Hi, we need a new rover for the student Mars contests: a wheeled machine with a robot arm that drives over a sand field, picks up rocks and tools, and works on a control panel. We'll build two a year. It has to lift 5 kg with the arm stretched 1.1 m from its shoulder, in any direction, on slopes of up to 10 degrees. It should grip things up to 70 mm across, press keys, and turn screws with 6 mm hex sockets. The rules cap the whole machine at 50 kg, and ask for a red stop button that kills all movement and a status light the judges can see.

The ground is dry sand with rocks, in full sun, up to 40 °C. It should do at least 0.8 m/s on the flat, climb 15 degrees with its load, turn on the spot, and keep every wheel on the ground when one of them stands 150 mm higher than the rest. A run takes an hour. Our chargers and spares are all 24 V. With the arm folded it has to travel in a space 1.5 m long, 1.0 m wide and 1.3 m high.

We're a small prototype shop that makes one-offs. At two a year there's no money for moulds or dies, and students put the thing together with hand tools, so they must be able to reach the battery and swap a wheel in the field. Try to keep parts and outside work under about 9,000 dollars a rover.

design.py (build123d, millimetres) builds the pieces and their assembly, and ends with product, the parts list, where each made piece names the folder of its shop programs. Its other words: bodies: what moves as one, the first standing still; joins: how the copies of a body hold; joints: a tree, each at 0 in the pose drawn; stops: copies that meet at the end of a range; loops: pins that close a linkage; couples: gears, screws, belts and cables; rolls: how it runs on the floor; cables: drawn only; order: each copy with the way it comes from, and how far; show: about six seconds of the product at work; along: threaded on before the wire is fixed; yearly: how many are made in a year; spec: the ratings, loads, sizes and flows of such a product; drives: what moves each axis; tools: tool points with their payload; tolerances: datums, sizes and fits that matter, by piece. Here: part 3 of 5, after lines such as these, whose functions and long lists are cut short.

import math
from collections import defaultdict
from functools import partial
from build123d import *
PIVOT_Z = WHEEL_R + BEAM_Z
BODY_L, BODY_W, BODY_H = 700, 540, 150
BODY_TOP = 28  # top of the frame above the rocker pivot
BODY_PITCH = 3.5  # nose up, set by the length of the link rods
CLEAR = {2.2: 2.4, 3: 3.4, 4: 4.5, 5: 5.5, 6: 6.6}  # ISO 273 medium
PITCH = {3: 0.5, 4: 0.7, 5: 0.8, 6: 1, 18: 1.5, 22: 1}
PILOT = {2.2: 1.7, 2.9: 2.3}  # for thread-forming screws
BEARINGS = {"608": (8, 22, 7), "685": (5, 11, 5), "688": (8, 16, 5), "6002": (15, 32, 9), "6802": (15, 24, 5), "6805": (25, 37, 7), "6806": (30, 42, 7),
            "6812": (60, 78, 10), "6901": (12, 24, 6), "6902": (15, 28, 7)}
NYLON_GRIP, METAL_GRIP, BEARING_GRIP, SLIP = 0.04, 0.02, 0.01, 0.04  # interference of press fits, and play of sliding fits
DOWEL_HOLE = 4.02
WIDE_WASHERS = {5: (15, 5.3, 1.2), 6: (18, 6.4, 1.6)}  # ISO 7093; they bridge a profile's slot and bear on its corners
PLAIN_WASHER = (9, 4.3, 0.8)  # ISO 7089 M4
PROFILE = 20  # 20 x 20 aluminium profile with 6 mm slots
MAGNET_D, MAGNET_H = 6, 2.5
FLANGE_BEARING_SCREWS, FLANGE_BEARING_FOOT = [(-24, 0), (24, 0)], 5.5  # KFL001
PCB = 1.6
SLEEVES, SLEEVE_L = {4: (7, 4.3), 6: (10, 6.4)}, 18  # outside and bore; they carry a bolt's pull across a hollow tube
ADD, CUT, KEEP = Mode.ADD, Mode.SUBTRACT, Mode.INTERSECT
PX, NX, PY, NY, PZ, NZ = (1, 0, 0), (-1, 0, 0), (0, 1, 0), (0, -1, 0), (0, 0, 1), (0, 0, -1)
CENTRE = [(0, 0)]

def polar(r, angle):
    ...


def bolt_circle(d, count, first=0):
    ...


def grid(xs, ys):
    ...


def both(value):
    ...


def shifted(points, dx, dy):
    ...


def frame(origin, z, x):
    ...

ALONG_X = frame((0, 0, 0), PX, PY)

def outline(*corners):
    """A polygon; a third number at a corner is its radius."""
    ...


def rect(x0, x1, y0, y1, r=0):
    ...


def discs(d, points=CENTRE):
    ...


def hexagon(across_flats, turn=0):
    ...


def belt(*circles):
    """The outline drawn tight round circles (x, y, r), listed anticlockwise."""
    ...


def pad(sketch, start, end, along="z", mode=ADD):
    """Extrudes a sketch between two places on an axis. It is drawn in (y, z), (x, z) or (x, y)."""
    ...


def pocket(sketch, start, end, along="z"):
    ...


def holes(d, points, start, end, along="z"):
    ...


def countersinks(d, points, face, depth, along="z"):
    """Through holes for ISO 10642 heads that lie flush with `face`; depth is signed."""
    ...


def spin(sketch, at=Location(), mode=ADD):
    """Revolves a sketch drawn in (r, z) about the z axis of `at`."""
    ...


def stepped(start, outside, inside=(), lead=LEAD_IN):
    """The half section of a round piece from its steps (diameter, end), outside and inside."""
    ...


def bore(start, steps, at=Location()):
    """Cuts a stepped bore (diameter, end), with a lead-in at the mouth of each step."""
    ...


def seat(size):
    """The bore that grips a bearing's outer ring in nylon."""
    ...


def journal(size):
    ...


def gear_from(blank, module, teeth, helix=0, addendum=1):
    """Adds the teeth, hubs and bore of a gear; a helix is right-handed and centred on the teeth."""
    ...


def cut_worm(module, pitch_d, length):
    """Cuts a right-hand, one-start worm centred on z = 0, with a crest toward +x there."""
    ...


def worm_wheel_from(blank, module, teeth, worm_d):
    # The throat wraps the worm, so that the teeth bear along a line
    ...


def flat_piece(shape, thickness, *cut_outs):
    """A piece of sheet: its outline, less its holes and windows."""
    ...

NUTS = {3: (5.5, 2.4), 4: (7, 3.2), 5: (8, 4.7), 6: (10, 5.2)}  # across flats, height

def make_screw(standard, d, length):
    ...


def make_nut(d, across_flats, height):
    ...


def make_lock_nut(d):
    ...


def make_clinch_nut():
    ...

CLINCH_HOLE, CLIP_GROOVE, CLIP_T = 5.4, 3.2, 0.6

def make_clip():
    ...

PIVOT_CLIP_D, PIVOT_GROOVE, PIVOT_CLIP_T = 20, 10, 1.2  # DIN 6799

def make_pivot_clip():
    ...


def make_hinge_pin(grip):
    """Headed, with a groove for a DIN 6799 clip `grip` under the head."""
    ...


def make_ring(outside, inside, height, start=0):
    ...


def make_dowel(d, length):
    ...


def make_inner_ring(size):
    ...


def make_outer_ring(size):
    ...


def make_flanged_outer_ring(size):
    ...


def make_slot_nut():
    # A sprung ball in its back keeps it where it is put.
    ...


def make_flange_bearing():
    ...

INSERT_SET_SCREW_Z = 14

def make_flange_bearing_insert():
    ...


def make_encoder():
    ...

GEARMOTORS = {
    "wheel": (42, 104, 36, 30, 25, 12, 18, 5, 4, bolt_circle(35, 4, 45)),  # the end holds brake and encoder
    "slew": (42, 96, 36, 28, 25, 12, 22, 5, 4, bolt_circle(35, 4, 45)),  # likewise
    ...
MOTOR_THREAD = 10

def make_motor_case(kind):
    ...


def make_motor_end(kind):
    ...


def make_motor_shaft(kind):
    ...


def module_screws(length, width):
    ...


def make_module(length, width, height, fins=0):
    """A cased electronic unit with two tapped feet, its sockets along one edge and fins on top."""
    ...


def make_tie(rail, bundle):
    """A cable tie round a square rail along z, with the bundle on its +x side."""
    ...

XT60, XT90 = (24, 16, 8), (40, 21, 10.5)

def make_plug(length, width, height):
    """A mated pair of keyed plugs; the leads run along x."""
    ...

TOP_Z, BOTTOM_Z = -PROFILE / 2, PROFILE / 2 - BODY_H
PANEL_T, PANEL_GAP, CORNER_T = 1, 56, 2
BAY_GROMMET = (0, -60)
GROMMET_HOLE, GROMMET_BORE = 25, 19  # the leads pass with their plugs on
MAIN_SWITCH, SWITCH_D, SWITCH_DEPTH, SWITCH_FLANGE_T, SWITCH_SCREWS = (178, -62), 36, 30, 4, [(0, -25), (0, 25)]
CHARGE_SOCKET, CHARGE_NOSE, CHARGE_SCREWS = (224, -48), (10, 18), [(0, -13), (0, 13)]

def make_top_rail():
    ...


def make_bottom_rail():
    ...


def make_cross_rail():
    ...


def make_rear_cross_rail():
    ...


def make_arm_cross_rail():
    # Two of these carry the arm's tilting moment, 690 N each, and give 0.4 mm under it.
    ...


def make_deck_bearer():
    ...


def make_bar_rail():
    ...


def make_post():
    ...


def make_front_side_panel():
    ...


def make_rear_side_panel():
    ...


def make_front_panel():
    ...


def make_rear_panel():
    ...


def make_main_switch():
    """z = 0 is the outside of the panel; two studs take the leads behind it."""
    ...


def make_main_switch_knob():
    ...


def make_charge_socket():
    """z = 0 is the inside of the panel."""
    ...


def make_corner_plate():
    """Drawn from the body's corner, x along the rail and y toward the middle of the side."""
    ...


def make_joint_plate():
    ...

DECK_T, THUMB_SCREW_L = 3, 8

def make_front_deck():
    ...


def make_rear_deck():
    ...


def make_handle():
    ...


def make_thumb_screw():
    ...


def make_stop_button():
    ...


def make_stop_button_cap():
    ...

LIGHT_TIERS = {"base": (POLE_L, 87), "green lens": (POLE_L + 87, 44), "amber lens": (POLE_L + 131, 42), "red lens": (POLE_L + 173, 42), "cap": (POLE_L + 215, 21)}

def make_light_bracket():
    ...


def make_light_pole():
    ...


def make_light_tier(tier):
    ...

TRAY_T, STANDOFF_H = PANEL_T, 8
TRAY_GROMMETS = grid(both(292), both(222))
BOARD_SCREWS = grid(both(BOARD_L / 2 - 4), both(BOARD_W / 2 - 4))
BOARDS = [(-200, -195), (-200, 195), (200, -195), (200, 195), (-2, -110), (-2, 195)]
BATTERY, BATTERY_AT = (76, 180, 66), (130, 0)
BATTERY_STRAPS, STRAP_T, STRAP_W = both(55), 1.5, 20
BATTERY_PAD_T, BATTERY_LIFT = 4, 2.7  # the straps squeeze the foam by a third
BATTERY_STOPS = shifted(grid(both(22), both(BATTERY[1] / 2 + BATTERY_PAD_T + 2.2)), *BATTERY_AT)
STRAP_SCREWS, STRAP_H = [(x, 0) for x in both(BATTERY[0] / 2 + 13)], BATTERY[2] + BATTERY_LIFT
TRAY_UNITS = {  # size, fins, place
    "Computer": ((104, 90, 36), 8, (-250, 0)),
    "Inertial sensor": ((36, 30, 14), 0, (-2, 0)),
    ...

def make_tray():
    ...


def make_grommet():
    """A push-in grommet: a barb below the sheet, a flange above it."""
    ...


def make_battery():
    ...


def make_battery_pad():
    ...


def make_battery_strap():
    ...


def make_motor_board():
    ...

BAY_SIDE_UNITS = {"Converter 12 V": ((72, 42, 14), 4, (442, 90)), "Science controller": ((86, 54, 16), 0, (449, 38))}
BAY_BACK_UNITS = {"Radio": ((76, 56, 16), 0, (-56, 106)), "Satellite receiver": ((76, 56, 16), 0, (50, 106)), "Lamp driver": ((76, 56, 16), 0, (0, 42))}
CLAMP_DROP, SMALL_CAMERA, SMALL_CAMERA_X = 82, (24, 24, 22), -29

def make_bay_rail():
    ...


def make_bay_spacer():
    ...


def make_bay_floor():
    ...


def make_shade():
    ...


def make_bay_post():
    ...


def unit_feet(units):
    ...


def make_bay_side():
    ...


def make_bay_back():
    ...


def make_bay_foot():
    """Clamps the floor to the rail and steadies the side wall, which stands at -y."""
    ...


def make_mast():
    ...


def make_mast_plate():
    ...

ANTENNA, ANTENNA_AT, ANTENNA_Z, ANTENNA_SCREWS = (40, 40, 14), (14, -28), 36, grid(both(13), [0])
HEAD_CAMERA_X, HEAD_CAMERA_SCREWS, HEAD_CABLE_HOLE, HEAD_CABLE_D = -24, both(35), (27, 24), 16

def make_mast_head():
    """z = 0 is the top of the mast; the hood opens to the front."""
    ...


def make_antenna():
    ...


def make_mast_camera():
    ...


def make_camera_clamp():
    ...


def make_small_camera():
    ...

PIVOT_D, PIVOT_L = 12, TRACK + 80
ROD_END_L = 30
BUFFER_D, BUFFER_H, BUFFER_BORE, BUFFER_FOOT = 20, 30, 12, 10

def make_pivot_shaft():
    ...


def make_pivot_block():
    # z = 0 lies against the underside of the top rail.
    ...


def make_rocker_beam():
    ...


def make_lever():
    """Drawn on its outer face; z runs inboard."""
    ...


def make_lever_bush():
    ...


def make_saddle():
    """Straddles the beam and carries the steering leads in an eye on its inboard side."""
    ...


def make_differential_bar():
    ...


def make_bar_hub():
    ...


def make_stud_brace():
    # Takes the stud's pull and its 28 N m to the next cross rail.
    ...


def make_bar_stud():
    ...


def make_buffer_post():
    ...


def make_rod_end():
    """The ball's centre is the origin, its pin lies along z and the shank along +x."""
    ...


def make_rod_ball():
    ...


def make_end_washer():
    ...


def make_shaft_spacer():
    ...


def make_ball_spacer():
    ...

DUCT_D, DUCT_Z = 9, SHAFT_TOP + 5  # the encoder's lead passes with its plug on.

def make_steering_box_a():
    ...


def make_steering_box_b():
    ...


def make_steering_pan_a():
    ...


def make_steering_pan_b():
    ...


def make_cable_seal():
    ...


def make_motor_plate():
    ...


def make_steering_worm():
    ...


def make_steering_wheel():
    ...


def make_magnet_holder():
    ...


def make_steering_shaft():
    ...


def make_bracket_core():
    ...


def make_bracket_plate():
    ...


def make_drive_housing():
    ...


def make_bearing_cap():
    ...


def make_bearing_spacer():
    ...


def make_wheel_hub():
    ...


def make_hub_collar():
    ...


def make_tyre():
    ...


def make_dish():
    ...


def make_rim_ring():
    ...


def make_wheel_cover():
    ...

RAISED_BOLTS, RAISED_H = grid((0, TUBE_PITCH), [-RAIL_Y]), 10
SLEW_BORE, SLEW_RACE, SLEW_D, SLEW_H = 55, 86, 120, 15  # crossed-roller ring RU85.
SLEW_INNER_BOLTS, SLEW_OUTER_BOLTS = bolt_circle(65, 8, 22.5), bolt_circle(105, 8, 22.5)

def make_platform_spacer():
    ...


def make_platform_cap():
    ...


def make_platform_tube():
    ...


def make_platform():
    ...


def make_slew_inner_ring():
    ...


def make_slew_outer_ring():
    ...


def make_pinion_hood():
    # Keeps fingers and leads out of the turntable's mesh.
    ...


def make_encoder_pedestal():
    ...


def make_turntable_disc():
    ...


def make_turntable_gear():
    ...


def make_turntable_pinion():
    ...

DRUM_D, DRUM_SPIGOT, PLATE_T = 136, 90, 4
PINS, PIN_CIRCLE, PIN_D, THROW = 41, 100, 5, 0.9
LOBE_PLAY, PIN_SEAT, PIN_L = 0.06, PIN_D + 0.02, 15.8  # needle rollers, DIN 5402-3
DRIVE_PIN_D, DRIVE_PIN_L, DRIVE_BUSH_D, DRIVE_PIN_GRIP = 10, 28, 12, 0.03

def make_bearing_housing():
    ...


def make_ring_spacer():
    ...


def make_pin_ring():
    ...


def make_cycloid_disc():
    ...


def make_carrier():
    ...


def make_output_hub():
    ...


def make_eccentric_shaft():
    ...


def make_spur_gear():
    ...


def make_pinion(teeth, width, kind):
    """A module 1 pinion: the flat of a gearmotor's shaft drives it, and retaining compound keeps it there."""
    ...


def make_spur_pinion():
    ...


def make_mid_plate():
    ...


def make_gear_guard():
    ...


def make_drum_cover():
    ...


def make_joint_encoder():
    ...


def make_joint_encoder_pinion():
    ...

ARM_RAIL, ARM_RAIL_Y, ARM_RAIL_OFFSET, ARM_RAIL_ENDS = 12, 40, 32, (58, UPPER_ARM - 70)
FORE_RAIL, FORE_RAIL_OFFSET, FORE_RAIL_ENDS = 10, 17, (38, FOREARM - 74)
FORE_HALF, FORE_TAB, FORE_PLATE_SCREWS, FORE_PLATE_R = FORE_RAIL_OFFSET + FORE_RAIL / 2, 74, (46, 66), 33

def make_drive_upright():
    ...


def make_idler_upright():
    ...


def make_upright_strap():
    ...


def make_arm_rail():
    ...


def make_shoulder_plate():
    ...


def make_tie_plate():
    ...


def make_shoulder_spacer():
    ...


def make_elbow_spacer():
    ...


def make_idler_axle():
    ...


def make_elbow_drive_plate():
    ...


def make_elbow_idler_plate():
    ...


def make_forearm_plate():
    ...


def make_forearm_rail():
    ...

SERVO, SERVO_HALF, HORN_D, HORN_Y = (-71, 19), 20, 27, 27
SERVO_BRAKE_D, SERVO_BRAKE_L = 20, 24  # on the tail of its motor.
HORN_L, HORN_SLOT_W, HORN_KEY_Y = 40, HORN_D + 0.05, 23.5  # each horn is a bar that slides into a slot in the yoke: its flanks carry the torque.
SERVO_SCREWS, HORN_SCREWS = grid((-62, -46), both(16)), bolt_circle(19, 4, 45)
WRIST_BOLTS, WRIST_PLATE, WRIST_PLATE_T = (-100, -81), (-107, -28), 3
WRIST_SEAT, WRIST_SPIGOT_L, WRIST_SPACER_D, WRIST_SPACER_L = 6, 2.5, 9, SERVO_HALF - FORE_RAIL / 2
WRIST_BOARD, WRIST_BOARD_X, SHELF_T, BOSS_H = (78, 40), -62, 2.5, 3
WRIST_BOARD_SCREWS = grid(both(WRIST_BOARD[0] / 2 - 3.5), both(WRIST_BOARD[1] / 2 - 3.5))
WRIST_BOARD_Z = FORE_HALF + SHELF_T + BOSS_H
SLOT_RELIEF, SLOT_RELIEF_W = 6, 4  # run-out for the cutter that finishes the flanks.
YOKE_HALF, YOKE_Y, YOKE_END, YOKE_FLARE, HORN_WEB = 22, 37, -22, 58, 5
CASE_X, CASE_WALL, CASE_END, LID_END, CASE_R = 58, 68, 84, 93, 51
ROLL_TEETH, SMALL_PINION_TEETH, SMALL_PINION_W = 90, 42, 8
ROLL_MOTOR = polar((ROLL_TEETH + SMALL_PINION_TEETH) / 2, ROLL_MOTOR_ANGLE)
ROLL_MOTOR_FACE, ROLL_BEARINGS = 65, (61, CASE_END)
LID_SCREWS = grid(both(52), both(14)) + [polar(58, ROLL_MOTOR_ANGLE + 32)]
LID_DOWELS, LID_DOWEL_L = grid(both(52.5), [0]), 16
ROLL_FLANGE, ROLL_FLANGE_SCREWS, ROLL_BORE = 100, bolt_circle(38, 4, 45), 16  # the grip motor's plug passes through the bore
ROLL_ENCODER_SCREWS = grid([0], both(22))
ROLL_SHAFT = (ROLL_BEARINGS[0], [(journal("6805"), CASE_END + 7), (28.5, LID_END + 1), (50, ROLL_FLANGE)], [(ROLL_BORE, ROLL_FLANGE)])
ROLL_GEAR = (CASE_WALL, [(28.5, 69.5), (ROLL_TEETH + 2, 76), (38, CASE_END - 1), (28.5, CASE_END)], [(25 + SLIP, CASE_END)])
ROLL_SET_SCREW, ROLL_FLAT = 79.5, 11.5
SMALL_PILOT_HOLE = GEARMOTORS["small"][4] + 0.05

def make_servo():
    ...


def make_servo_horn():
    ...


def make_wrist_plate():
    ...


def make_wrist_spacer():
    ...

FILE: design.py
def make_wrist_block():
    """Fills the room between the wrist plates and carries the wrist board; the arm's load passes it by."""
    bosses, shelf = shifted(WRIST_BOARD_SCREWS, WRIST_BOARD_X, 0), FORE_HALF + SHELF_T
    with BuildPart() as part:
        pad(rect(WRIST_PLATE[0], SERVO[0] - 0.5, *both(SERVO_HALF)), -FORE_HALF - 1, shelf)
        pad(rect(WRIST_PLATE[0], WRIST_BOARD_X + WRIST_BOARD[0] / 2, *both(SERVO_HALF)), FORE_HALF + 0.2, shelf)
        pad(discs(6.4, bosses), shelf, WRIST_BOARD_Z)
        for low, high in ((-FORE_HALF - 1, FORE_RAIL - FORE_HALF + 0.1), (FORE_HALF - FORE_RAIL - 0.1, FORE_HALF + 0.1)):
            pocket(rect(*both(FORE_RAIL / 2 + 0.1), low, high), WRIST_PLATE[0], SERVO[0], "x")
        pocket(rect(*both(SERVO_BRAKE_D / 2 + 0.3), *both(SERVO_BRAKE_D / 2 + 0.3), 5), WRIST_PLATE[0], SERVO[0], "x")
        holes(WRIST_SPACER_D + 0.3, grid(WRIST_BOLTS, both(FORE_RAIL_OFFSET)), *both(SERVO_HALF), "y")
        holes(PILOT[2.2], bosses, FORE_HALF, WRIST_BOARD_Z)
    return part.part


def make_wrist_board():
    return flat_piece(rect(*both(WRIST_BOARD[0] / 2), *both(WRIST_BOARD[1] / 2), 2), PCB, discs(CLEAR[2.2], WRIST_BOARD_SCREWS))


def case_outline():
    with BuildSketch() as sketch:
        add(belt((0, 0, CASE_R), (*ROLL_MOTOR, 28)))
        add(rect(*both(YOKE_FLARE), *both(YOKE_HALF), 2))
        add(discs(13, LID_SCREWS[4:]))
    return sketch.sketch


def make_wrist_yoke():
    motor_d, *_, screw, screws_at = GEARMOTORS["small"]
    flank, floor, relief = HORN_SLOT_W / 2, HORN_L / 2 + 0.5, HORN_L / 2 + SLOT_RELIEF + 0.5
    half = [(YOKE_END, flank + 1), (YOKE_END + 2, flank), (relief, flank), (relief, flank - SLOT_RELIEF_W), (floor, flank - SLOT_RELIEF_W)]
    horn_slot = outline(*half, *[(x, -z) for x, z in half[::-1]])
    with BuildPart() as part:
        pad(case_outline(), CASE_X, CASE_END, "x")
        for s in both(1):
            pad(outline((YOKE_END, s * HORN_KEY_Y), (relief + 2, s * HORN_KEY_Y), (relief + 6, s * HORN_Y), (CASE_X + 1, s * HORN_Y), (CASE_X + 1, s * (YOKE_FLARE - 0.5)), (CASE_X, s * (YOKE_FLARE - 0.5)), (CASE_X - 20, s * YOKE_Y, 45), (YOKE_END, s * YOKE_Y)), *both(YOKE_HALF - 0.5))
            holes(HORN_D + 3, CENTRE, s * (HORN_Y + HORN_WEB), s * YOKE_Y, "y")
        pocket(horn_slot, *both(HORN_Y), "y")
        holes(CLEAR[3], HORN_SCREWS + CENTRE, *both(YOKE_Y), "y")
        holes(ROLL_TEETH + 5, CENTRE, CASE_WALL, CASE_END, "x")
        holes(SMALL_PINION_TEETH + 5, [ROLL_MOTOR], CASE_WALL, CASE_END, "x")
        bore(CASE_X, [(33, ROLL_BEARINGS[0]), (seat("6805"), CASE_WALL)], ALONG_X)
        holes(motor_d + 0.4, [ROLL_MOTOR], CASE_X, ROLL_MOTOR_FACE, "x")
        holes(SMALL_PILOT_HOLE, [ROLL_MOTOR], CASE_X, CASE_WALL, "x")
        countersinks(screw, shifted(screws_at, *ROLL_MOTOR), CASE_WALL, ROLL_MOTOR_FACE - CASE_WALL, "x")
        holes(4, LID_SCREWS, CASE_END - 9, CASE_END, "x")
        holes(4 - NYLON_GRIP, LID_DOWELS, CASE_END - LID_DOWEL_L / 2, CASE_END, "x")
        holes(PILOT[2.2], ROLL_ENCODER_SCREWS, CASE_X, CASE_X + 7, "x")
    return part.part


def make_wrist_lid():
    with BuildPart() as part:
        pad(case_outline(), CASE_END, LID_END, "x")
        bore(CASE_END, [(seat("6805"), CASE_END + 7), (33, LID_END)], ALONG_X)
        holes(CLEAR[3], LID_SCREWS, CASE_END, LID_END, "x")
        holes(DOWEL_HOLE, LID_DOWELS, CASE_END, LID_END, "x")
    return part.part


def make_roll_encoder():
    """A ring-shaped read head; it faces a ring magnet on the end of the hollow shaft."""
    low, high = ROLL_ENCODER_SCREWS
    return flat_piece(belt((*low, 4), (1, 0, 17), (*high, 4), (-1, 0, 17)), PCB, discs(ROLL_BORE + 1), discs(CLEAR[2.2], ROLL_ENCODER_SCREWS))


def make_roll_shaft():
    with BuildPart() as part:
        spin(stepped(*ROLL_SHAFT))
        holes(4, ROLL_FLANGE_SCREWS, LID_END + 1, ROLL_FLANGE)
        pocket(rect(ROLL_FLAT, 13, *both(13)), ROLL_SET_SCREW - 3, ROLL_SET_SCREW + 3)
    return part.part


def make_roll_gear():
    with BuildPart() as part:
        gear_from(ROLL_GEAR, 1, ROLL_TEETH)
        holes(4, [(0, ROLL_SET_SCREW)], 0, 20, "x")
    return part.part


PINION_WINDOWS, PINION_WINDOW_D = bolt_circle(24, 6), 10


def make_small_pinion():
    with BuildPart() as part:
        add(make_pinion(SMALL_PINION_TEETH, SMALL_PINION_W, "small"))
        holes(PINION_WINDOW_D, PINION_WINDOWS, 0, SMALL_PINION_W)
    return part.part


# ---------------------------------------------------------------- gripper (same origin; the jaws open along y)
CUP_R, CUP_FLOOR, PALM_X, PALM_WALL = 42, ROLL_FLANGE + 6, 138, 148
CUP_CABLE_X = CUP_FLOOR + 9
CUP_LUG, CUP_LUG_HOLES = (111, 133, 4, 26), [(115, 8), (115, 22), (129, 8)]
GRIP_GEAR_TEETH = 38
GRIP_MOTOR = (0, (GRIP_GEAR_TEETH + SMALL_PINION_TEETH) / 2)
GRIP_MOTOR_FACE = PALM_X + 3
PALM_SCREWS = [(-24, -26), (24, -26), (-28, 22), (28, 22)]
GRIP_TEETH, GRIP_WORM_D, GRIP_WORM_L, GRIP_WHEEL_T = 30, 12, 16, 8
OUTER_PIVOT, INNER_PIVOT = (160, 38), (172, (GRIP_TEETH + GRIP_WORM_D) / 2)
LINK_L, JAW_SHUT, JAW_OPEN = 55, 8, 61
INNER_LINK_T, LINK_DOWEL = 4, 9
CHEEK_IN, CHEEK_OUT, KNUCKLE_IN, LINK_HALF = 8.3, 14.5, 14.8, 21
NOSE_X, NOSE_END = 190, 198
PIVOT_HOLE, PIN_PLAY = 4.05, 0.4
FINGER_L, FINGER_HALF, PAD_X, PAD_T = 135, 18, 90, 2
PAD_Y = -OUTER_PIVOT[1] - polar(LINK_L, JAW_SHUT)[1]  # the pads meet when the jaws are shut
KEY_AF, KEY_L, KEY_ANGLE, KEY_SCREWS, KEY_AT = 6, 100, 40, [(-8, -11), (8, 11)], 34
# Gripping pulls the worm forward with 730 N: the pinned gear takes that into the large bearing, and the small one floats. The mesh runs on dry-film lubricant.
GRIP_GEAR = (121, [(18, 130), (GRIP_GEAR_TEETH + 2, 137), (12, PALM_X)], [(8 + SLIP, PALM_X)])
GRIP_WORM = (GRIP_GEAR[0] + 0.5 - INNER_PIVOT[0], [(journal("608"), PALM_X + 7 - INNER_PIVOT[0]), (9.6, -GRIP_WORM_L / 2), (GRIP_WORM_D + 2, GRIP_WORM_L / 2),
                                                   (6.8, NOSE_X - 0.5 - INNER_PIVOT[0]), (journal("685"), NOSE_X + 5 - INNER_PIVOT[0])])
GRIP_PIN_X = 125.5
BACKSTOP = (GRIP_GEAR[0] - 7.5, GRIP_GEAR[0] - 0.5)  # a bridge in the cup, so that prying can't push the worm and its bearing out.


def cup_outline():
    with BuildSketch() as sketch:
        Circle(CUP_R)
        add(discs(54, [GRIP_MOTOR]))
    return sketch.sketch


def make_gripper_cup():
    with BuildPart() as part:
        pad(discs(2 * CUP_R), LID_END + 1.5, PALM_X, "x")
        pad(cup_outline(), PALM_X - 14, PALM_X, "x")
        pad(rect(*CUP_LUG, 1), *both(CUP_R + 2), "y")
        for side in both(1):
            holes(3, CUP_LUG_HOLES, side * (CUP_R + 2), side * (CUP_R - 4), "y")
        holes(ROLL_SHAFT[1][-1][0] + 0.2, CENTRE, LID_END, ROLL_FLANGE, "x")
        holes(52, CENTRE, CUP_FLOOR, PALM_X, "x")
        holes(SMALL_PINION_TEETH + 5, [GRIP_MOTOR], PALM_X - 11, PALM_X, "x")
        holes(ROLL_BORE, CENTRE, ROLL_FLANGE, CUP_FLOOR, "x")
        pocket(rect(CUP_CABLE_X - 4.5, CUP_CABLE_X + 4.5, *both(ROLL_BORE / 2), 2), 0, CUP_R)
        holes(CLEAR[4], ROLL_FLANGE_SCREWS, ROLL_FLANGE, CUP_FLOOR, "x")
        holes(4, PALM_SCREWS, PALM_X - 9, PALM_X, "x")
        pad(rect(*both(28), *both(5.5)), *BACKSTOP, "x")
    return part.part


def pivots(pivot):
    return [(pivot[0], y) for y in both(pivot[1])]


def make_palm():
    motor_d, *_, screw, screws_at = GEARMOTORS["small"]
    x, y = OUTER_PIVOT
    cheek = belt((PALM_X + 4, -y + 1, 3), (x, -y, 6), (NOSE_END - 3, -9, 3), (NOSE_END - 3, 9, 3), (x, y, 6), (PALM_X + 4, y - 1, 3))
    with BuildPart() as part:
        pad(cup_outline(), PALM_X, PALM_WALL, "x")
        for s in both(1):
            pad(cheek, s * CHEEK_IN, s * CHEEK_OUT)
        pad(rect(NOSE_X, NOSE_END - 0.5, *both(9)), *both(CHEEK_IN))
        bore(PALM_X, [(seat("608"), PALM_X + 7), (16, PALM_WALL)], ALONG_X)
        bore(NOSE_X, [(seat("685"), NOSE_X + 5), (8, NOSE_END)], ALONG_X)
        holes(motor_d + 0.4, [GRIP_MOTOR], GRIP_MOTOR_FACE, PALM_WALL, "x")
        holes(SMALL_PILOT_HOLE, [GRIP_MOTOR], PALM_X, PALM_WALL, "x")
        countersinks(screw, shifted(screws_at, *GRIP_MOTOR), PALM_X, GRIP_MOTOR_FACE - PALM_X, "x")
        holes(CLEAR[3], PALM_SCREWS, PALM_X, PALM_WALL, "x")
        holes(PIVOT_HOLE, pivots(OUTER_PIVOT) + pivots(INNER_PIVOT), *both(CHEEK_OUT))
    return part.part


def make_grip_worm():
    with BuildPart() as part:
        spin(stepped(*GRIP_WORM, lead=0.3))
        cut_worm(1, GRIP_WORM_D, GRIP_WORM_L)
        holes(3 - METAL_GRIP, [(0, GRIP_PIN_X - INNER_PIVOT[0])], *both(5), "x")
    return part.part


def make_grip_gear():
    with BuildPart() as part:
        gear_from(GRIP_GEAR, 1, GRIP_GEAR_TEETH)
        holes(3, [(0, GRIP_PIN_X)], *both(10), "x")
    return part.part


GRIP_WHEEL = (-GRIP_WHEEL_T / 2, [(GRIP_TEETH + 2, GRIP_WHEEL_T / 2)], [(PIVOT_HOLE, GRIP_WHEEL_T / 2)])


GRIP_DOWEL_TURN = 90 / GRIP_TEETH  # a quarter of a tooth, so that one wheel suits both sides of the worm


def make_grip_wheel():
    with BuildPart() as part:
        worm_wheel_from(GRIP_WHEEL, 1, GRIP_TEETH, GRIP_WORM_D)
        holes(3 - METAL_GRIP, [polar(LINK_DOWEL, GRIP_DOWEL_TURN)], *both(GRIP_WHEEL_T))
    return part.part


def make_inner_link():
    return flat_piece(belt((0, 0, 9), (LINK_L, 0, 5.5)), INNER_LINK_T, discs(PIVOT_HOLE, [(0, 0), (LINK_L, 0)]), discs(3 - METAL_GRIP, [(LINK_DOWEL, 0)]))


def make_outer_link():
    """A latticed web on the +y side, between two full-length side bars."""
    mid, high = LINK_L / 2, KNUCKLE_IN - 1
    with BuildPart() as part:
        for s in both(1):
            pad(belt((0, 0, 6), (LINK_L, 0, 6)), s * KNUCKLE_IN, s * LINK_HALF)
        pad(rect(7, LINK_L - 7, 2.5, 6), *both(KNUCKLE_IN))
        for x in (mid - 9.5, mid + 9.5):
            for s in both(1):
                pocket(outline((x - 6.5, s * high), (x + 6.5, s * high), (x, s * 3.5)), 2, 6, "y")
        pocket(outline((mid - 7, 0), (mid, -11), (mid + 7, 0), (mid, 11)), 2, 6, "y")
        holes(PIVOT_HOLE, [(0, 0), (LINK_L, 0)], *both(LINK_HALF))
    return part.part


def finger_pins():
    return [(0, 0), (INNER_PIVOT[0] - OUTER_PIVOT[0], INNER_PIVOT[1] - OUTER_PIVOT[1])]


def make_finger():
    """Drawn about the outer link's pin; the pad faces -y."""
    outer, inner = finger_pins()
    face = PAD_Y + PAD_T
    blade = outline((20, 6), (20, -22), (48, -22, 10), (PAD_X - 2, face), (FINGER_L, face), (FINGER_L, face + 5, 2), (96, face + 9, 15), (56, 6, 8))
    with BuildPart() as part:
        pad(blade, *both(FINGER_HALF))
        for s in both(1):
            pad(belt((*outer, 5.9), (*inner, 5.5), (26, -18, 3), (26, 2, 3)), s * CHEEK_IN, s * CHEEK_OUT)
        pocket(outline((56, -4, 2), (54, -17, 2), (80, -33, 2)), *both(FINGER_HALF))
        holes(PIVOT_HOLE, [outer, inner], *both(CHEEK_OUT))
        holes(PILOT[2.9], [(KEY_AT + x, -y) for x, y in KEY_SCREWS], 6, -5, "y")
    return part.part


def make_finger_pad():
    # Rubber holds three times the payload's weight at 100 N
    with BuildPart() as part:
        pad(rect(PAD_X, FINGER_L - 1, *both(FINGER_HALF - 1), 2), PAD_Y, PAD_Y + PAD_T, "y")
    return part.part


KEY_SOCKET = Pos(-7, 0, 7) * Rot(0, 90 - KEY_ANGLE, 0)


def make_key_holder():
    with BuildPart() as part:
        pad(rect(*both(15), *both(16), 8), 0, 3)
        pad(outline((-15, 3), (13, 3), (13, 13, 2), (4, 23, 2), (-15, 8)), *both(6.5), "y")
        extrude(KEY_SOCKET * hexagon(KEY_AF + 0.3), amount=30, mode=CUT)
        holes(CLEAR[3], KEY_SCREWS, 0, 3)
    return part.part


def make_key():
    with BuildPart() as part:
        pad(hexagon(KEY_AF), 0, KEY_L)
        spin(outline((KEY_NECK_R, KEY_NECK_Z - 0.6), (4, KEY_NECK_Z + KEY_NECK_R - 4.6), (4, KEY_NECK_Z - KEY_NECK_R + 4.6), (KEY_NECK_R, KEY_NECK_Z + 0.6)), mode=CUT)
    return part.part


# A second key, for screws: the jaws hold its block on the roll axis.
KEY_BLOCK_H, KEY_BLOCK_HALF, KEY_DEPTH = 44, 10, 36
PARK_T, PARK_H, PARK_REACH, PARK_SCREWS = 4, 24, 28, grid(both(18), [TOP_Z])
PARK_BEAD = 0.3
KEY_NECK_Z, KEY_NECK_R = KEY_DEPTH + PARK_H / 2, KEY_AF / 2 - PARK_BEAD - 0.1  # the groove that the socket's beads catch in; both keys are alike


def make_key_block():
    """The pads close on it along y; its flared cheeks centre it on the fingers and take the torque."""
    slot = FINGER_HALF + 0.4
    cheek = [(slot, KEY_BLOCK_HALF), (slot, KEY_BLOCK_HALF + 6), (slot + 2.6, 2 * KEY_BLOCK_HALF), (slot + 3.6, 2 * KEY_BLOCK_HALF)]
    half = [*reversed(cheek), *[(-x, y) for x, y in cheek]]
    with BuildPart() as part:
        pad(outline(*half, *[(-x, -y) for x, y in half]), 0, KEY_BLOCK_H)
        pocket(hexagon(KEY_AF + 0.3), 0, KEY_DEPTH)
    return part.part


def make_key_park():
    """Stands on the front panel, its top level with the frame's. The socket's two sides spring apart, and a bead on each catches in the key's groove."""
    tip, middle, flat = -PARK_REACH - 10, -PARK_H / 2, KEY_AF / 2
    bead = [(flat + 0.2, -0.9), (flat, -0.9), (flat - PARK_BEAD, -0.6), (flat - PARK_BEAD, 0.6), (flat, 0.9), (flat + 0.2, 0.9)]
    with BuildPart() as part:
        pad(rect(-PARK_T, 0, *both(25)), 2 * TOP_Z, 0)
        pad(rect(tip, 0, *both(5)), -PARK_H, 0)
        pocket(Pos(-PARK_REACH, 0) * hexagon(KEY_AF), -PARK_H, 0)
        pocket(rect(tip, -PARK_REACH, *both(0.75)), -PARK_H, 0)
        pocket(rect(-PARK_REACH, -PARK_T - 3, *both(2)), -PARK_H, 0)
        for s in both(1):
            pad(outline(*[(s * y, middle + z) for y, z in bead]), -PARK_REACH - 1.5, -PARK_REACH + 1.5, "x")
        holes(CLEAR[5], PARK_SCREWS, -PARK_T, 0, "x")
    return part.part


# ---------------------------------------------------------------- list of pieces
pieces, makers = {}, {}
ALU, SHEET_ALU, HARD_ALU, EXTRUDED = "aluminium 6061-T6", "aluminium 5052-H32", "aluminium 7075-T6", "aluminium 6063-T6"
STAINLESS, BRONZE, FILAMENT, NYLON = "stainless steel 304", "phosphor bronze", "PETG", "PA12"
WHITE, BLACK, BLACK_PAINT, GREY = "#f4f3ef plastic", "black plastic", "black paint", "#7d7b76 anodised aluminium"


def made(material, finish, *functions):
    for function in functions:
        folder = function.__name__.removeprefix("make_")
        name = folder.replace("_", " ").capitalize()
        pieces[name], makers[name] = {"folder": folder, "material": material, "finish": finish}, function


made(EXTRUDED, "aluminium", make_top_rail, make_bottom_rail, make_cross_rail, make_rear_cross_rail, make_arm_cross_rail, make_deck_bearer, make_bar_rail, make_post, make_bay_rail, make_mast,
     make_rocker_beam, make_differential_bar, make_platform_tube)
made(SHEET_ALU, BLACK_PAINT, make_front_side_panel, make_rear_side_panel, make_front_panel, make_rear_panel, make_corner_plate, make_joint_plate, make_mast_plate, make_rim_ring)
made(SHEET_ALU, "aluminium", make_tray, make_battery_strap, make_light_bracket, make_motor_plate, make_tie_plate)
made(SHEET_ALU, GREY, make_drive_upright, make_idler_upright)
made(ALU, "white paint", make_platform, make_turntable_disc)
made(ALU, GREY, make_drum_cover, make_mid_plate, make_elbow_drive_plate, make_elbow_idler_plate, make_shoulder_plate, make_forearm_plate, make_wrist_plate, make_bearing_housing, make_pin_ring)
made(ALU, "aluminium", make_pivot_block, make_shaft_spacer, make_bay_post, make_bay_spacer, make_upright_strap, make_arm_rail, make_stud_brace, make_shoulder_spacer, make_elbow_spacer, make_output_hub, make_roll_shaft,
     make_roll_gear, make_grip_gear, make_bearing_cap, make_bearing_spacer, make_bracket_plate, make_bar_hub, make_magnet_holder, make_ring_spacer, make_wrist_spacer, make_buffer_post)
made(HARD_ALU, "aluminium", make_carrier, make_spur_gear, make_idler_axle, make_forearm_rail, make_inner_link)
made(STAINLESS, "stainless steel", make_end_washer)
made("stainless steel 303", "stainless steel", make_wheel_hub, make_hub_collar, make_ball_spacer, make_lever_bush)
made("steel C45", "blackened steel", make_steering_worm, make_grip_worm, make_spur_pinion, make_small_pinion, make_turntable_pinion, make_key)
made("alloy steel 42CrMo4", "steel", make_eccentric_shaft)
made("alloy steel 42CrMo4", "blackened steel", make_steering_shaft, make_bar_stud)
made("wear steel 450 HB", "steel", make_cycloid_disc)
made("hardened shaft steel", "chrome", make_pivot_shaft)
made("acetal (POM)", "#1f4fb4 plastic", make_turntable_gear)
made("acrylic", "clear", make_front_deck, make_rear_deck, make_bay_floor, make_bay_side, make_bay_back)
made("MDF", "#d2b091 MDF", make_shade)
made(FILAMENT, WHITE, make_pinion_hood)
made(NYLON, BLACK, make_mast_head)
made(NYLON, WHITE, make_steering_box_a, make_steering_box_b, make_steering_pan_a, make_steering_pan_b, make_bracket_core, make_drive_housing, make_tyre, make_dish, make_wheel_cover, make_wrist_yoke, make_wrist_lid,
     make_gripper_cup, make_palm, make_outer_link, make_finger, make_lever)
made(FILAMENT, BLACK, make_handle, make_saddle, make_bay_foot, make_camera_clamp, make_gear_guard, make_encoder_pedestal, make_wrist_block)
made(ALU, "#a9d3a0 anodised aluminium", make_platform_spacer, make_platform_cap)
made(FILAMENT, "#77787a plastic", make_key_holder, make_key_block, make_key_park)
made("FR4", "green", make_motor_board, make_wrist_board)


def bought(name, maker, what, finish=None, grams=None, threads=(), **more):
    facts = {"finish": finish, "grams": grams, "threads": list(threads)}
    pieces[name], makers[name] = {"bought": what, **{k: v for k, v in facts.items() if v}, **more}, maker
    return name


def threads_at(d, points, start, end, along="z", male=False):
    return [{"male": male, "d": d, "pitch": PITCH[d], "from": in_space(p, start, along), "to": in_space(p, end, along)} for p in points]


def in_space(point, at, along):
    a, b = point
    return {"x": [at, a, b], "y": [a, at, b], "z": [a, b, at]}[along]


def screw(kind, standard, d, length):
    size = f"{d}x{length}" if standard == "TAPPING" else f"M{d}x{length}"
    return bought(f"{kind} {size}", partial(make_screw, standard, d, length), f"{standard} {size}", "blackened steel" if standard == "TAPPING" else "stainless steel")


# Every screw that goes into a metal thread is set with medium threadlocker.
cap_screw = partial(screw, "Cap screw", "ISO4762")
button_screw = partial(screw, "Button screw", "ISO7380")
sunk_screw = partial(screw, "Countersunk screw", "ISO10642")
set_screw = partial(screw, "Set screw", "ISO4026")
tapping_screw = partial(screw, "Tapping screw", "TAPPING")


def nut(d):
    return bought(f"Nut M{d}", partial(make_nut, d, *NUTS[d]), f"ISO4032 M{d}", "stainless steel")


def lock_nut(d):
    return bought(f"Lock nut M{d}", partial(make_lock_nut, d), f"ISO10511 M{d}", "stainless steel")


def dowel(d, length):
    return bought(f"Dowel {d}x{length}", partial(make_dowel, d, length), f"hardened dowel pin ISO 8734 {d} x {length}", "steel", round(0.0062 * d * d * length, 1))


def washer(d):
    outside, inside, thickness = WIDE_WASHERS[d]
    return bought(f"Wide washer M{d}", partial(make_ring, outside, inside, thickness), f"large washer ISO 7093 M{d}", "stainless steel", round(0.0062 * (outside**2 - inside**2) * thickness, 1))


def sleeve(d):
    outside, inside = SLEEVES[d]
    return bought(f"Sleeve M{d}", partial(make_ring, outside, inside, SLEEVE_L), f"aluminium spacer sleeve {outside} x {inside} x {SLEEVE_L}", "aluminium", round(d * d / 15, 1), material=ALU)


def hinge_pin(grip):
    return bought(f"Hinge pin 4x{grip}", partial(make_hinge_pin, grip), f"hardened hinge pin 4 x {grip} with head and clip groove", "steel", round(grip / 9, 1))


def insert(d):
    # Melted into the nylon and held by its knurl
    return bought(f"Insert M{d}", partial(make_ring, d + 1, d, 8, -8), f"INSERT M{d}x8")


THIN_BEARINGS, FLANGED_BEARINGS = {"6806": (10, 15), "6812": (40, 65)}, {"688": (1, 3), "6802": (3, 5)}  # grams of the two rings


def bearing(size, flanged=False):
    sizes, grams = " x ".join(map(str, BEARINGS[size])), (FLANGED_BEARINGS if flanged else THIN_BEARINGS).get(size, (None, None))
    what = f"flanged ball bearing F{size}-2RS {sizes}" if flanged else f"thin-section ball bearing {size}-2RS {sizes}" if size in THIN_BEARINGS else f"BEARING {size}"
    name = f"Bearing {'F' * flanged}{size}"
    return (bought(f"{name} inner ring", partial(make_inner_ring, size), what, "steel", grams[0]),
            bought(f"{name} outer ring", partial(make_flanged_outer_ring if flanged else make_outer_ring, size), what, "steel", grams[1]))


def gearmotor(name, kind, what, grams, finish="zinc steel", end=BLACK):
    *_, d, screws_at = GEARMOTORS[kind]
    bought(name, partial(make_motor_case, kind), what, finish, grams[0], threads_at(d, screws_at, 0, -MOTOR_THREAD))
    bought(f"{name} end", partial(make_motor_end, kind), what, end, grams[1])
    bought(f"{name} shaft", partial(make_motor_shaft, kind), what, "steel", {"small": 4, "roll": 4, "slew": 22, "wheel": 18}.get(kind, 10))


GOLD_TAPE, YELLOW = "#b8901c plastic", "#ecd24a plastic"
gearmotor("Wheel motor", "wheel", "planetary gear motor 42 mm 24 V 90 W 49:1 with encoder and 0.14 N m spring brake, 10 mm hexagon shaft", (560, 100), end=GOLD_TAPE)
gearmotor("Steering motor", "plain", "planetary gear motor 36 mm 24 V 30 W 14:1 with encoder", (290, 20))
gearmotor("Turntable motor", "slew", "planetary gear motor 42 mm 24 V 35 W 156:1 with encoder and 0.06 N m spring brake", (480, 70))
# The arm's motors give their 55 W for a quarter of the time; at rest the brakes hold.
gearmotor("Shoulder motor", "braked", "planetary gear motor 36 mm 24 V 55 W 19:1 with 0.06 N m spring brake", (110, 210), end=GOLD_TAPE)
gearmotor("Elbow motor", "braked", "planetary gear motor 36 mm 24 V 55 W 14:1 with 0.06 N m spring brake", (110, 210), end=GOLD_TAPE)
gearmotor("Roll motor", "roll", "planetary gear motor 25 mm 24 V 10 W 150:1 with encoder and 0.015 N m spring brake", (90, 50), end=GOLD_TAPE)
gearmotor("Grip motor", "small", "planetary gear motor 25 mm 24 V 10 W 172:1 with encoder", (90, 15), YELLOW, YELLOW)
# A servo of this size gives 10 N m for good. The full payload held level asks 17 N m: its brake holds that at rest, and its motor carries it only for the seconds of a move.
SERVO_NAME = "bus servo 24 V 60 W, 10 N m continuous, 20 N m for 10 s and 35 N m stall, with absolute encoder, bar horns, and a spring brake (30 N m at the horns) on a lead of its own"
bought("Wrist servo", make_servo, SERVO_NAME, BLACK, 440, [t for s in both(1) for t in threads_at(3, SERVO_SCREWS, s * SERVO_HALF, s * (SERVO_HALF - 7), "y")])
bought("Wrist servo horn", make_servo_horn, SERVO_NAME, "aluminium", 50, [t for s in both(1) for t in threads_at(3, HORN_SCREWS, s * HORN_Y, s * (SERVO_HALF + 0.3), "y")])
bought("Steering wheel", make_steering_wheel, "throated worm wheel, module 1.5, 36 teeth, for a 25 mm worm, bore 15 with pin hole", "bronze", 220, material=BRONZE)
bought("Grip wheel", make_grip_wheel, "throated worm wheel, module 1, 30 teeth, for a 12 mm worm, bore 4 with pin hole", "bronze", 48, material=BRONZE)
SLEW_NAME = "crossed-roller slewing bearing RU85 55 x 120 x 15, sealed"
bought("Slewing ring outer", make_slew_outer_ring, SLEW_NAME, "steel", 620)
bought("Slewing ring inner", make_slew_inner_ring, SLEW_NAME, "steel", 380, threads_at(5, SLEW_INNER_BOLTS, SLEW_H, 0))
bought("Flange bearing housing", make_flange_bearing, "flange bearing KFL001, 12 mm", "zinc", 55)
bought("Flange bearing insert", make_flange_bearing_insert, "flange bearing KFL001, 12 mm", "steel", 22, threads_at(4, [(0, INSERT_SET_SCREW_Z)], 9.5, 6, "y"))
for bar_ring, bar_maker, bar_grams in (("inner", make_inner_ring, 10), ("outer", make_outer_ring, 20)):
    bought(f"Bar bearing {bar_ring} ring", partial(bar_maker, "6002"), "sealed ball bearing 6002-2RS 15 x 32 x 9", "steel", bar_grams)
bought("Rod end", make_rod_end, "rod end M6 female", "zinc steel", 20, threads_at(6, CENTRE, ROD_END_L, ROD_END_L - 13, "x"))
bought("Rod end ball", make_rod_ball, "rod end M6 female", "chrome", 5)
bought("Link rod", partial(make_ring, 6, 0, 40, -40), "ROD M6x40")
bought("Rubber buffer", partial(make_ring, BUFFER_D, BUFFER_BORE, BUFFER_H - BUFFER_FOOT), f"polyurethane buffer sleeve {BUFFER_D} x {BUFFER_BORE} x {BUFFER_H - BUFFER_FOOT}, 90 Shore A", "black rubber", 5,
       material="rubber PU")
bought("Shaft seal", partial(make_ring, 24, 16.2, 4), "lip seal 17 x 24 x 4 NBR", "black rubber", 2, material="rubber NBR")

bought("Cable seal", make_cable_seal, f"slit rubber cable seal for a {DUCT_D} mm hole", "#f4f3ef rubber", 1, material="rubber EPDM")
bought("Finger pad", make_finger_pad, "self-adhesive rubber grip pad 44 x 34 x 2", "#f4f3ef rubber", 4, material="rubber NR")
bought("Battery pad", make_battery_pad, "self-adhesive foam strip 20 x 4", "black rubber", 1, material="foam")
bought("Washer M4", partial(make_ring, *PLAIN_WASHER), "ISO7089 M4", "stainless steel")
bought("Bolt spacer", partial(make_ring, 10, 5.3, RAISED_H), f"steel spacer sleeve 10 x 5.3 x {RAISED_H}", "zinc steel", 4.4)
bought("Clip", make_clip, f"DIN6799 {CLIP_GROOVE}")
bought("Pivot clip", make_pivot_clip, f"DIN6799 {PIVOT_GROOVE}")
bought("Ring pin", partial(make_dowel, PIN_D, PIN_L), f"needle roller DIN 5402-3 {PIN_D} x {PIN_L}", "steel", 2.4)
bought("Clinch nut", make_clinch_nut, "CLINCH M4")
bought("Drive bush", partial(make_ring, DRIVE_BUSH_D, DRIVE_PIN_D + SLIP, 15), f"sintered bronze bush {DRIVE_PIN_D} x {DRIVE_BUSH_D} x 15", "bronze", 3.6)
bought("Slot nut", make_slot_nut, "slot nut M5 with spring ball, for 6 mm slots", "zinc steel", 2, threads_at(5, CENTRE, -0.6, -5.2))
bought("Thumb screw", make_thumb_screw, "thumb screw M5 x 8 with plastic head", WHITE, 3, threads_at(5, CENTRE, 0, -THUMB_SCREW_L, male=True))
bought("Standoff", partial(make_ring, 4.2, 3, STANDOFF_H), f"STANDOFF M3x{STANDOFF_H}")
bought("Plug", partial(make_plug, *XT60), "XT60 plug and socket", "#e9b528 plastic", 7)
bought("Battery plug", partial(make_plug, *XT90), "XT90 anti-spark plug and socket", "#e9b528 plastic", 16)
for rail_name, tie_sizes in (("Mast", (PROFILE, 4.5)), ("Arm", (ARM_RAIL, 13)), ("Forearm", (FORE_RAIL, 12))):
    bought(f"{rail_name} cable tie", partial(make_tie, *tie_sizes), "cable tie 3.6 mm", BLACK, 0.5, material="PA6")
bought("Cable wrap", partial(make_ring, 13, 12.4, 44), "harness tape 19 mm", "#e6cf86 plastic", 1, material="PVC")
bought("Grommet", make_grommet, f"rubber grommet for a {GROMMET_HOLE} mm hole", "black rubber", 2, material="rubber")
bought("Magnet", partial(make_ring, MAGNET_D, 0, MAGNET_H), f"MAGNET {MAGNET_D}x{MAGNET_H}")  # magnetised across its diameter
bought("Angle encoder", make_encoder, "absolute magnetic encoder module 3.3 V 14 bit with a 5-way JST GH socket", "#1d6b3a plastic", 2)
SENSOR_NAME = "multi-turn absolute encoder 22 mm 3.3 V SPI, batteryless, with foot and an 18-tooth pinion of module 1"
bought("Joint encoder", make_joint_encoder, SENSOR_NAME, BLACK, 18)
bought("Joint encoder pinion", make_joint_encoder_pinion, SENSOR_NAME, BLACK, 3)
bought("Roll encoder", make_roll_encoder, "through-hole absolute magnetic encoder 3.3 V 14 bit, PWM", "#1d6b3a plastic", 4)
bought("Ring magnet", partial(make_ring, 24, ROLL_BORE, MAGNET_H), "ring magnet 24 x 16 x 2.5, magnetised across its diameter", "chrome", 5)
SWITCH_NAME = "battery isolator switch 48 V 100 A, panel mount, with covered studs"
bought("Main switch", make_main_switch, SWITCH_NAME, BLACK, 80)
bought("Main switch knob", make_main_switch_knob, SWITCH_NAME, "#b5172c plastic", 8)
bought("Charge socket", make_charge_socket, "XT60 panel socket with a 10 A fuse in its lead", "#e9b528 plastic", 12, threads_at(3, CHARGE_SCREWS, 0, -5))
bought("Battery", make_battery, "lithium-ion battery 22.2 V 16 Ah in a hard plastic case, with protection board and thermistor", "#27324a plastic", 1950)
STOP_NAME = "emergency stop switch 22 mm, normally closed, 24 V 6 A"
bought("Stop button", make_stop_button, STOP_NAME, "#eab82a plastic", 35, threads_at(22, CENTRE, 0, -20, male=True))
bought("Stop button cap", make_stop_button_cap, STOP_NAME, "#b5172c plastic", 12)
bought("Stop button nut", partial(make_nut, 22, 28, 6), "ring nut M22 x 1", BLACK, 3, threads_at(22, CENTRE, 0, 6))
LIGHT_NAME = "LED stack light 40 mm 24 V 3 W, three tiers, on a pole"
bought("Light pole", make_light_pole, LIGHT_NAME, "aluminium", 130, threads_at(18, CENTRE, 14, -14, male=True))
bought("Light nut", partial(make_nut, 18, 27, 9), "thin nut M18 x 1.5", "zinc steel", 25, threads_at(18, CENTRE, 0, 9))
for tier, colour in zip(LIGHT_TIERS, (WHITE, "#0f9160 plastic", "#d97a0c plastic", "#9c0f1c plastic", WHITE)):
    bought(f"Light {tier}", partial(make_light_tier, tier), LIGHT_NAME, colour, 70 if tier == "base" else 30)
bought("Mast camera", make_mast_camera, "stereo camera USB 5 V 2 W", "#3a3a3c plastic", 75, threads_at(3, [(0, y) for y in HEAD_CAMERA_SCREWS], 0, 7))
bought("Satellite antenna", make_antenna, "active satellite patch antenna 3.3 V on its own ground plane, with a coaxial lead and SMA plug", BLACK, 35, threads_at(3, ANTENNA_SCREWS, 0, 7))
bought("Small camera", make_small_camera, "camera USB 5 V 1 W", BLACK, 18, threads_at(3, module_screws(*SMALL_CAMERA[:2]), 0, 7))
UNIT_FACTS = {
    "Computer": ("single-board computer 12 V 15 W with heat sink and a terminated CAN port", BLACK_PAINT, 250),
    "Inertial sensor": ("inertial sensor module 5 V", "#b5172c plastic", 15),
    "Converter 5 V": ("DC-DC converter 24 V to 5 V 5 A with heat sink", "aluminium", 80),
    "Fuse block": ("covered fuse block 32 V with 60 A main fuse and ten blade fuses on two buses", BLACK, 150),
    "Contactor": ("contactor 100 A, coil 24 V 3 W with flyback diode", BLACK, 200),
    "Converter 12 V": ("DC-DC converter 24 V to 12 V 5 A with heat sink", "#1b4f8a plastic", 60),
    "Science controller": ("microcontroller module 5 V in a case", "#5d5c50 plastic", 65),
    "Radio": ("radio modem 2.4 GHz 12 V 4 W in a case", "#6b6754 plastic", 70),
    "Satellite receiver": ("satellite receiver 5 V with an SMA socket for an active antenna, in a case", "#6b6754 plastic", 50),
    "Lamp driver": ("USB relay module 5 V, three channels 24 V 1 A, in a case", "#6b6754 plastic", 60),
}
for unit, (size, fins, _) in {**TRAY_UNITS, **BAY_SIDE_UNITS, **BAY_BACK_UNITS}.items():
    bought(unit, partial(make_module, *size, fins), *UNIT_FACTS[unit], threads_at(3, module_screws(*size[:2]), 0, 7))


# ---------------------------------------------------------------- placing, and the order of assembly
places, bodies = defaultdict(list), {"frame": []}
joins, joints, couples, loops, stops, drives, cables, wheels = [], [], [], [], [], [], [], []
UNIT = {"x": Vector(PX), "y": Vector(PY), "z": Vector(PZ)}


def point(at, x=0, y=0, z=0):
    return [round(v, 4) for v in (at * Pos(x, y, z)).position]


def heading(at, way=PZ):
    return [round(v, 7) for v in (at * Pos(*way)).position - at.position]


def spots(at, points, level, along="z", sign=1):
    """Places on a face, each with its z standing off that face."""
    return [at * frame(in_space(p, level, along), UNIT[along] * sign, PY if along == "x" else PX) for p in points]


def lying(at, origin, x, y, outward, thickness):
    """The place of a flat piece that lies on a face, whichever of its sides that takes."""
    z = Vector(x).cross(Vector(y))
    return at * frame(Vector(origin) + Vector(outward) * thickness * (z.dot(Vector(outward)) < 0), z, x)


def place(piece, at, body):
    places[piece].append(at)
    name = f"{piece}-{len(places[piece])}"
    bodies.setdefault(body, []).append(name)
    return name


def flange_nuts(at):
    return [spot * Rot(0, 0, 30) for spot in spots(at, FLANGE_BEARING_SCREWS, FLANGE_BEARING_FOOT)]


class Bench:
    """A sub-assembly: its steps, and those of the sub-assemblies that go into it."""

    def __init__(self, name):
        self.name, self.steps, self.parts = name, [], []

    def step(self, names, way, travel, **how):
        motion = {} if "in_place" in how else {"from": way, "travel": travel}
        self.steps.append({"put": names, **({**motion, **how} if self.steps else {})})

    def put(self, piece, at, body, way=PZ, travel=60, **how):
        """Puts one copy or a row of them in; `way` is where they come from, seen from the piece."""
        row = at if isinstance(at, list) else [at]
        names = [place(piece, spot, body) for spot in row]
        self.step(names, heading(row[0], way), travel, **how)
        return names if isinstance(at, list) else names[0]

    def unit(self, parts, way=PZ, travel=60):
        """Puts the parts (piece, place, body) of one bought unit in together."""
        names = [place(*part) for part in parts]
        self.step(names, heading(parts[0][1], way), travel)
        return names

    def bearing(self, size, at, inner_body, outer_body, way=PZ, travel=60, flanged=False):
        inner, outer = bearing(size, flanged)
        return self.unit([(inner, at, inner_body), (outer, at, outer_body)], way, travel)

    def motor(self, name, at, body, shaft_body, shaft_turn=0, travel=60):
        case, _, shaft = self.unit([(name, at, body), (f"{name} end", at, body), (f"{name} shaft", at * Rot(0, 0, shaft_turn), shaft_body)], NZ, travel)
        return [case, shaft]

    def flange_bearing(self, at, housing_body, insert_body):
        return self.unit([("Flange bearing housing", at, housing_body), ("Flange bearing insert", at, insert_body)])

    def idler_bearing(self, at, housing_body, insert_body):
        """A flange bearing on the inside of a plate, bolted through it."""
        self.flange_bearing(at, housing_body, insert_body)
        self.put(button_screw(6, 20), spots(at, FLANGE_BEARING_SCREWS, -PLATE_T, sign=-1), housing_body)
        self.put(lock_nut(6), flange_nuts(at), housing_body)

    def washers(self, d, faces):
        """Lays wide washers on faces, and gives the places of their screws."""
        self.put(washer(d), faces, "frame")
        return [face * Pos(0, 0, WIDE_WASHERS[d][2]) for face in faces]

    def hinge_pin(self, at, half, body):
        """A pin through `half` on each side of `at`; it comes from +z, and its clip from the side."""
        grip = 2 * half + PIN_PLAY
        pin = self.put(hinge_pin(grip), at * Pos(0, 0, half), body)
        join("snap", pin, self.put("Clip", at * Pos(0, 0, half - grip - CLIP_T), body, NX, 10))

    def lock_insert(self, at, body):
        self.put(set_screw(4, 4), spots(at, [(0, INSERT_SET_SCREW_Z)], PIVOT_D / 2 + 4, "y"), body, travel=12)

    def add(self, other, at, way, travel=200):
        self.parts.append(other)
        self.step([f"@{other.name}"], heading(at, way), travel)

    def groups(self):
        return [group for part in self.parts for group in (*part.groups(), {"group": part.name, "steps": part.steps})]


def join(kind, host, *others):
    joins.extend([other, host, kind] for other in others)


press, glue = partial(join, "press"), partial(join, "glue")


def hinge(name, on, moves, at, axis=PZ, **more):
    joints.append({"name": name, "type": "hinge", "on": on, "moves": moves, "at": point(at), "axis": heading(at, axis), **more})


def couple(follows, drive, ratio, follower, driver):
    couples.append({"follows": follows, "drive": drive, "ratio": ratio, "between": [follower, driver]})


def drive(joint, by, rated, peak, speed, **more):
    drives.append({"joint": joint, "by": by, "rated": rated, "peak": peak, "speed": speed, **more})


def meshing(turn, teeth, line, other_teeth):
    """The turn of a second gear that lies at the angle `line` from a first one."""
    return line + 180 + 180 / other_teeth - (turn - line) * teeth / other_teeth


rails = []


def rail(piece, at, length):
    """A length of profile on a bench of its own, where its slot nuts slide in."""
    bench = Bench(f"{piece.lower()} {len(places[piece]) + 1} with its nuts")
    bench.put(piece, at, "frame")
    rails.append((at, length, bench, []))
    return bench


def slot_screws(bench, piece, faces, grip):
    """Screws through `grip` of other pieces into nuts in the slots under these faces."""
    for face in faces:
        for at, length, rail_bench, nuts in rails:
            x, y, z = (at.inverse() * face * Pos(0, 0, -PROFILE / 2)).position
            if abs(x) < length / 2 and math.hypot(y, z) < 0.1:
                if not nuts:
                    rail_bench.steps.insert(1, {"put": nuts, "from": heading(at, PX), "travel": length})
                nuts.append(place("Slot nut", frame(face.position, heading(face), heading(at, PX)), "frame"))
    return bench.put(piece, [face * Pos(0, 0, grip) for face in faces], "frame")


def fit_units(bench, at, units, thickness):
    """Electronic units on a plate, each with two screws from behind."""
    for name, (_, _, (x, y)) in units.items():
        bench.put(name, at * Pos(x, y, thickness), "frame")
    bench.put(button_screw(3, 8 if thickness > 2 else 6), spots(at, unit_feet(units), 0, sign=-1), "frame")


BODY = Pos(0, 0, PIVOT_Z) * Rot(0, BODY_PITCH, 0)
DECK = BODY * Pos(0, 0, BODY_TOP)
TRAY = DECK * Pos(0, 0, PROFILE - BODY_H)
FRONT_PANEL, REAR_PANEL = (DECK * frame((end * BODY_L / 2, 0, 0), (end, 0, 0), (0, end, 0)) for end in both(1))
SWITCH, CHARGER = REAR_PANEL * Pos(*MAIN_SWITCH, PANEL_T), REAR_PANEL * Pos(*CHARGE_SOCKET)
rover = Bench("rover")


def build_tray():
    bench = Bench("tray")
    tray = bench.put("Tray", TRAY, "frame")
    board_screws = [p for at in BOARDS for p in shifted(BOARD_SCREWS, *at)]
    press(tray, *bench.put("Standoff", spots(TRAY, board_screws + BATTERY_STOPS, 0), "frame", NZ))
    join("snap", tray, *bench.put("Grommet", spots(TRAY, TRAY_GROMMETS, 0), "frame"))
    bench.put("Motor board", spots(TRAY, BOARDS, STANDOFF_H), "frame")
    bench.put(cap_screw(3, 6), spots(TRAY, board_screws, STANDOFF_H + PCB), "frame")
    fit_units(bench, TRAY, TRAY_UNITS, TRAY_T)
    battery = TRAY * Pos(*BATTERY_AT, TRAY_T)
    straps, feet = [battery * Pos(0, y, 0) for y in BATTERY_STRAPS], [p for y in BATTERY_STRAPS for p in shifted(STRAP_SCREWS, 0, y)]
    press(tray, *bench.put("Clinch nut", spots(battery, feet, -TRAY_T, sign=-1), "frame"))
    glue(tray, *bench.put("Battery pad", straps, "frame"))
    pack = Bench("battery")
    cells = pack.put("Battery", battery * Pos(0, 0, BATTERY_LIFT), "frame")
    glue(cells, *pack.put("Battery pad", [battery * frame((0, s * BATTERY[1] / 2, BATTERY_LIFT + STRAP_W / 2), (0, s, 0), PX) for s in both(1)], "frame"))
    bench.add(pack, battery, PZ)
    bench.put("Battery strap", straps, "frame", travel=80)
    bench.put(button_screw(4, 6), spots(battery, feet, STRAP_T), "frame")
    return bench


def build_rear_panel():
    bench = Bench("rear panel")
    panel = bench.put("Rear panel", REAR_PANEL, "frame")
    join("snap", panel, bench.put("Grommet", REAR_PANEL * Pos(*BAY_GROMMET), "frame"))
    switch, knob = bench.unit([("Main switch", SWITCH, "frame"), ("Main switch knob", SWITCH, "main switch")])
    bench.put(button_screw(4, 12), spots(SWITCH, SWITCH_SCREWS, SWITCH_FLANGE_T), "frame")
    bench.put(lock_nut(4), spots(SWITCH, SWITCH_SCREWS, -PANEL_T, sign=-1), "frame")
    bench.put("Charge socket", CHARGER, "frame", NZ)
    bench.put(button_screw(3, 6), spots(CHARGER, CHARGE_SCREWS, PANEL_T), "frame")
    hinge("main switch", "frame", "main switch", SWITCH, range=[0, 90], holds_by=[knob, switch])
    return bench
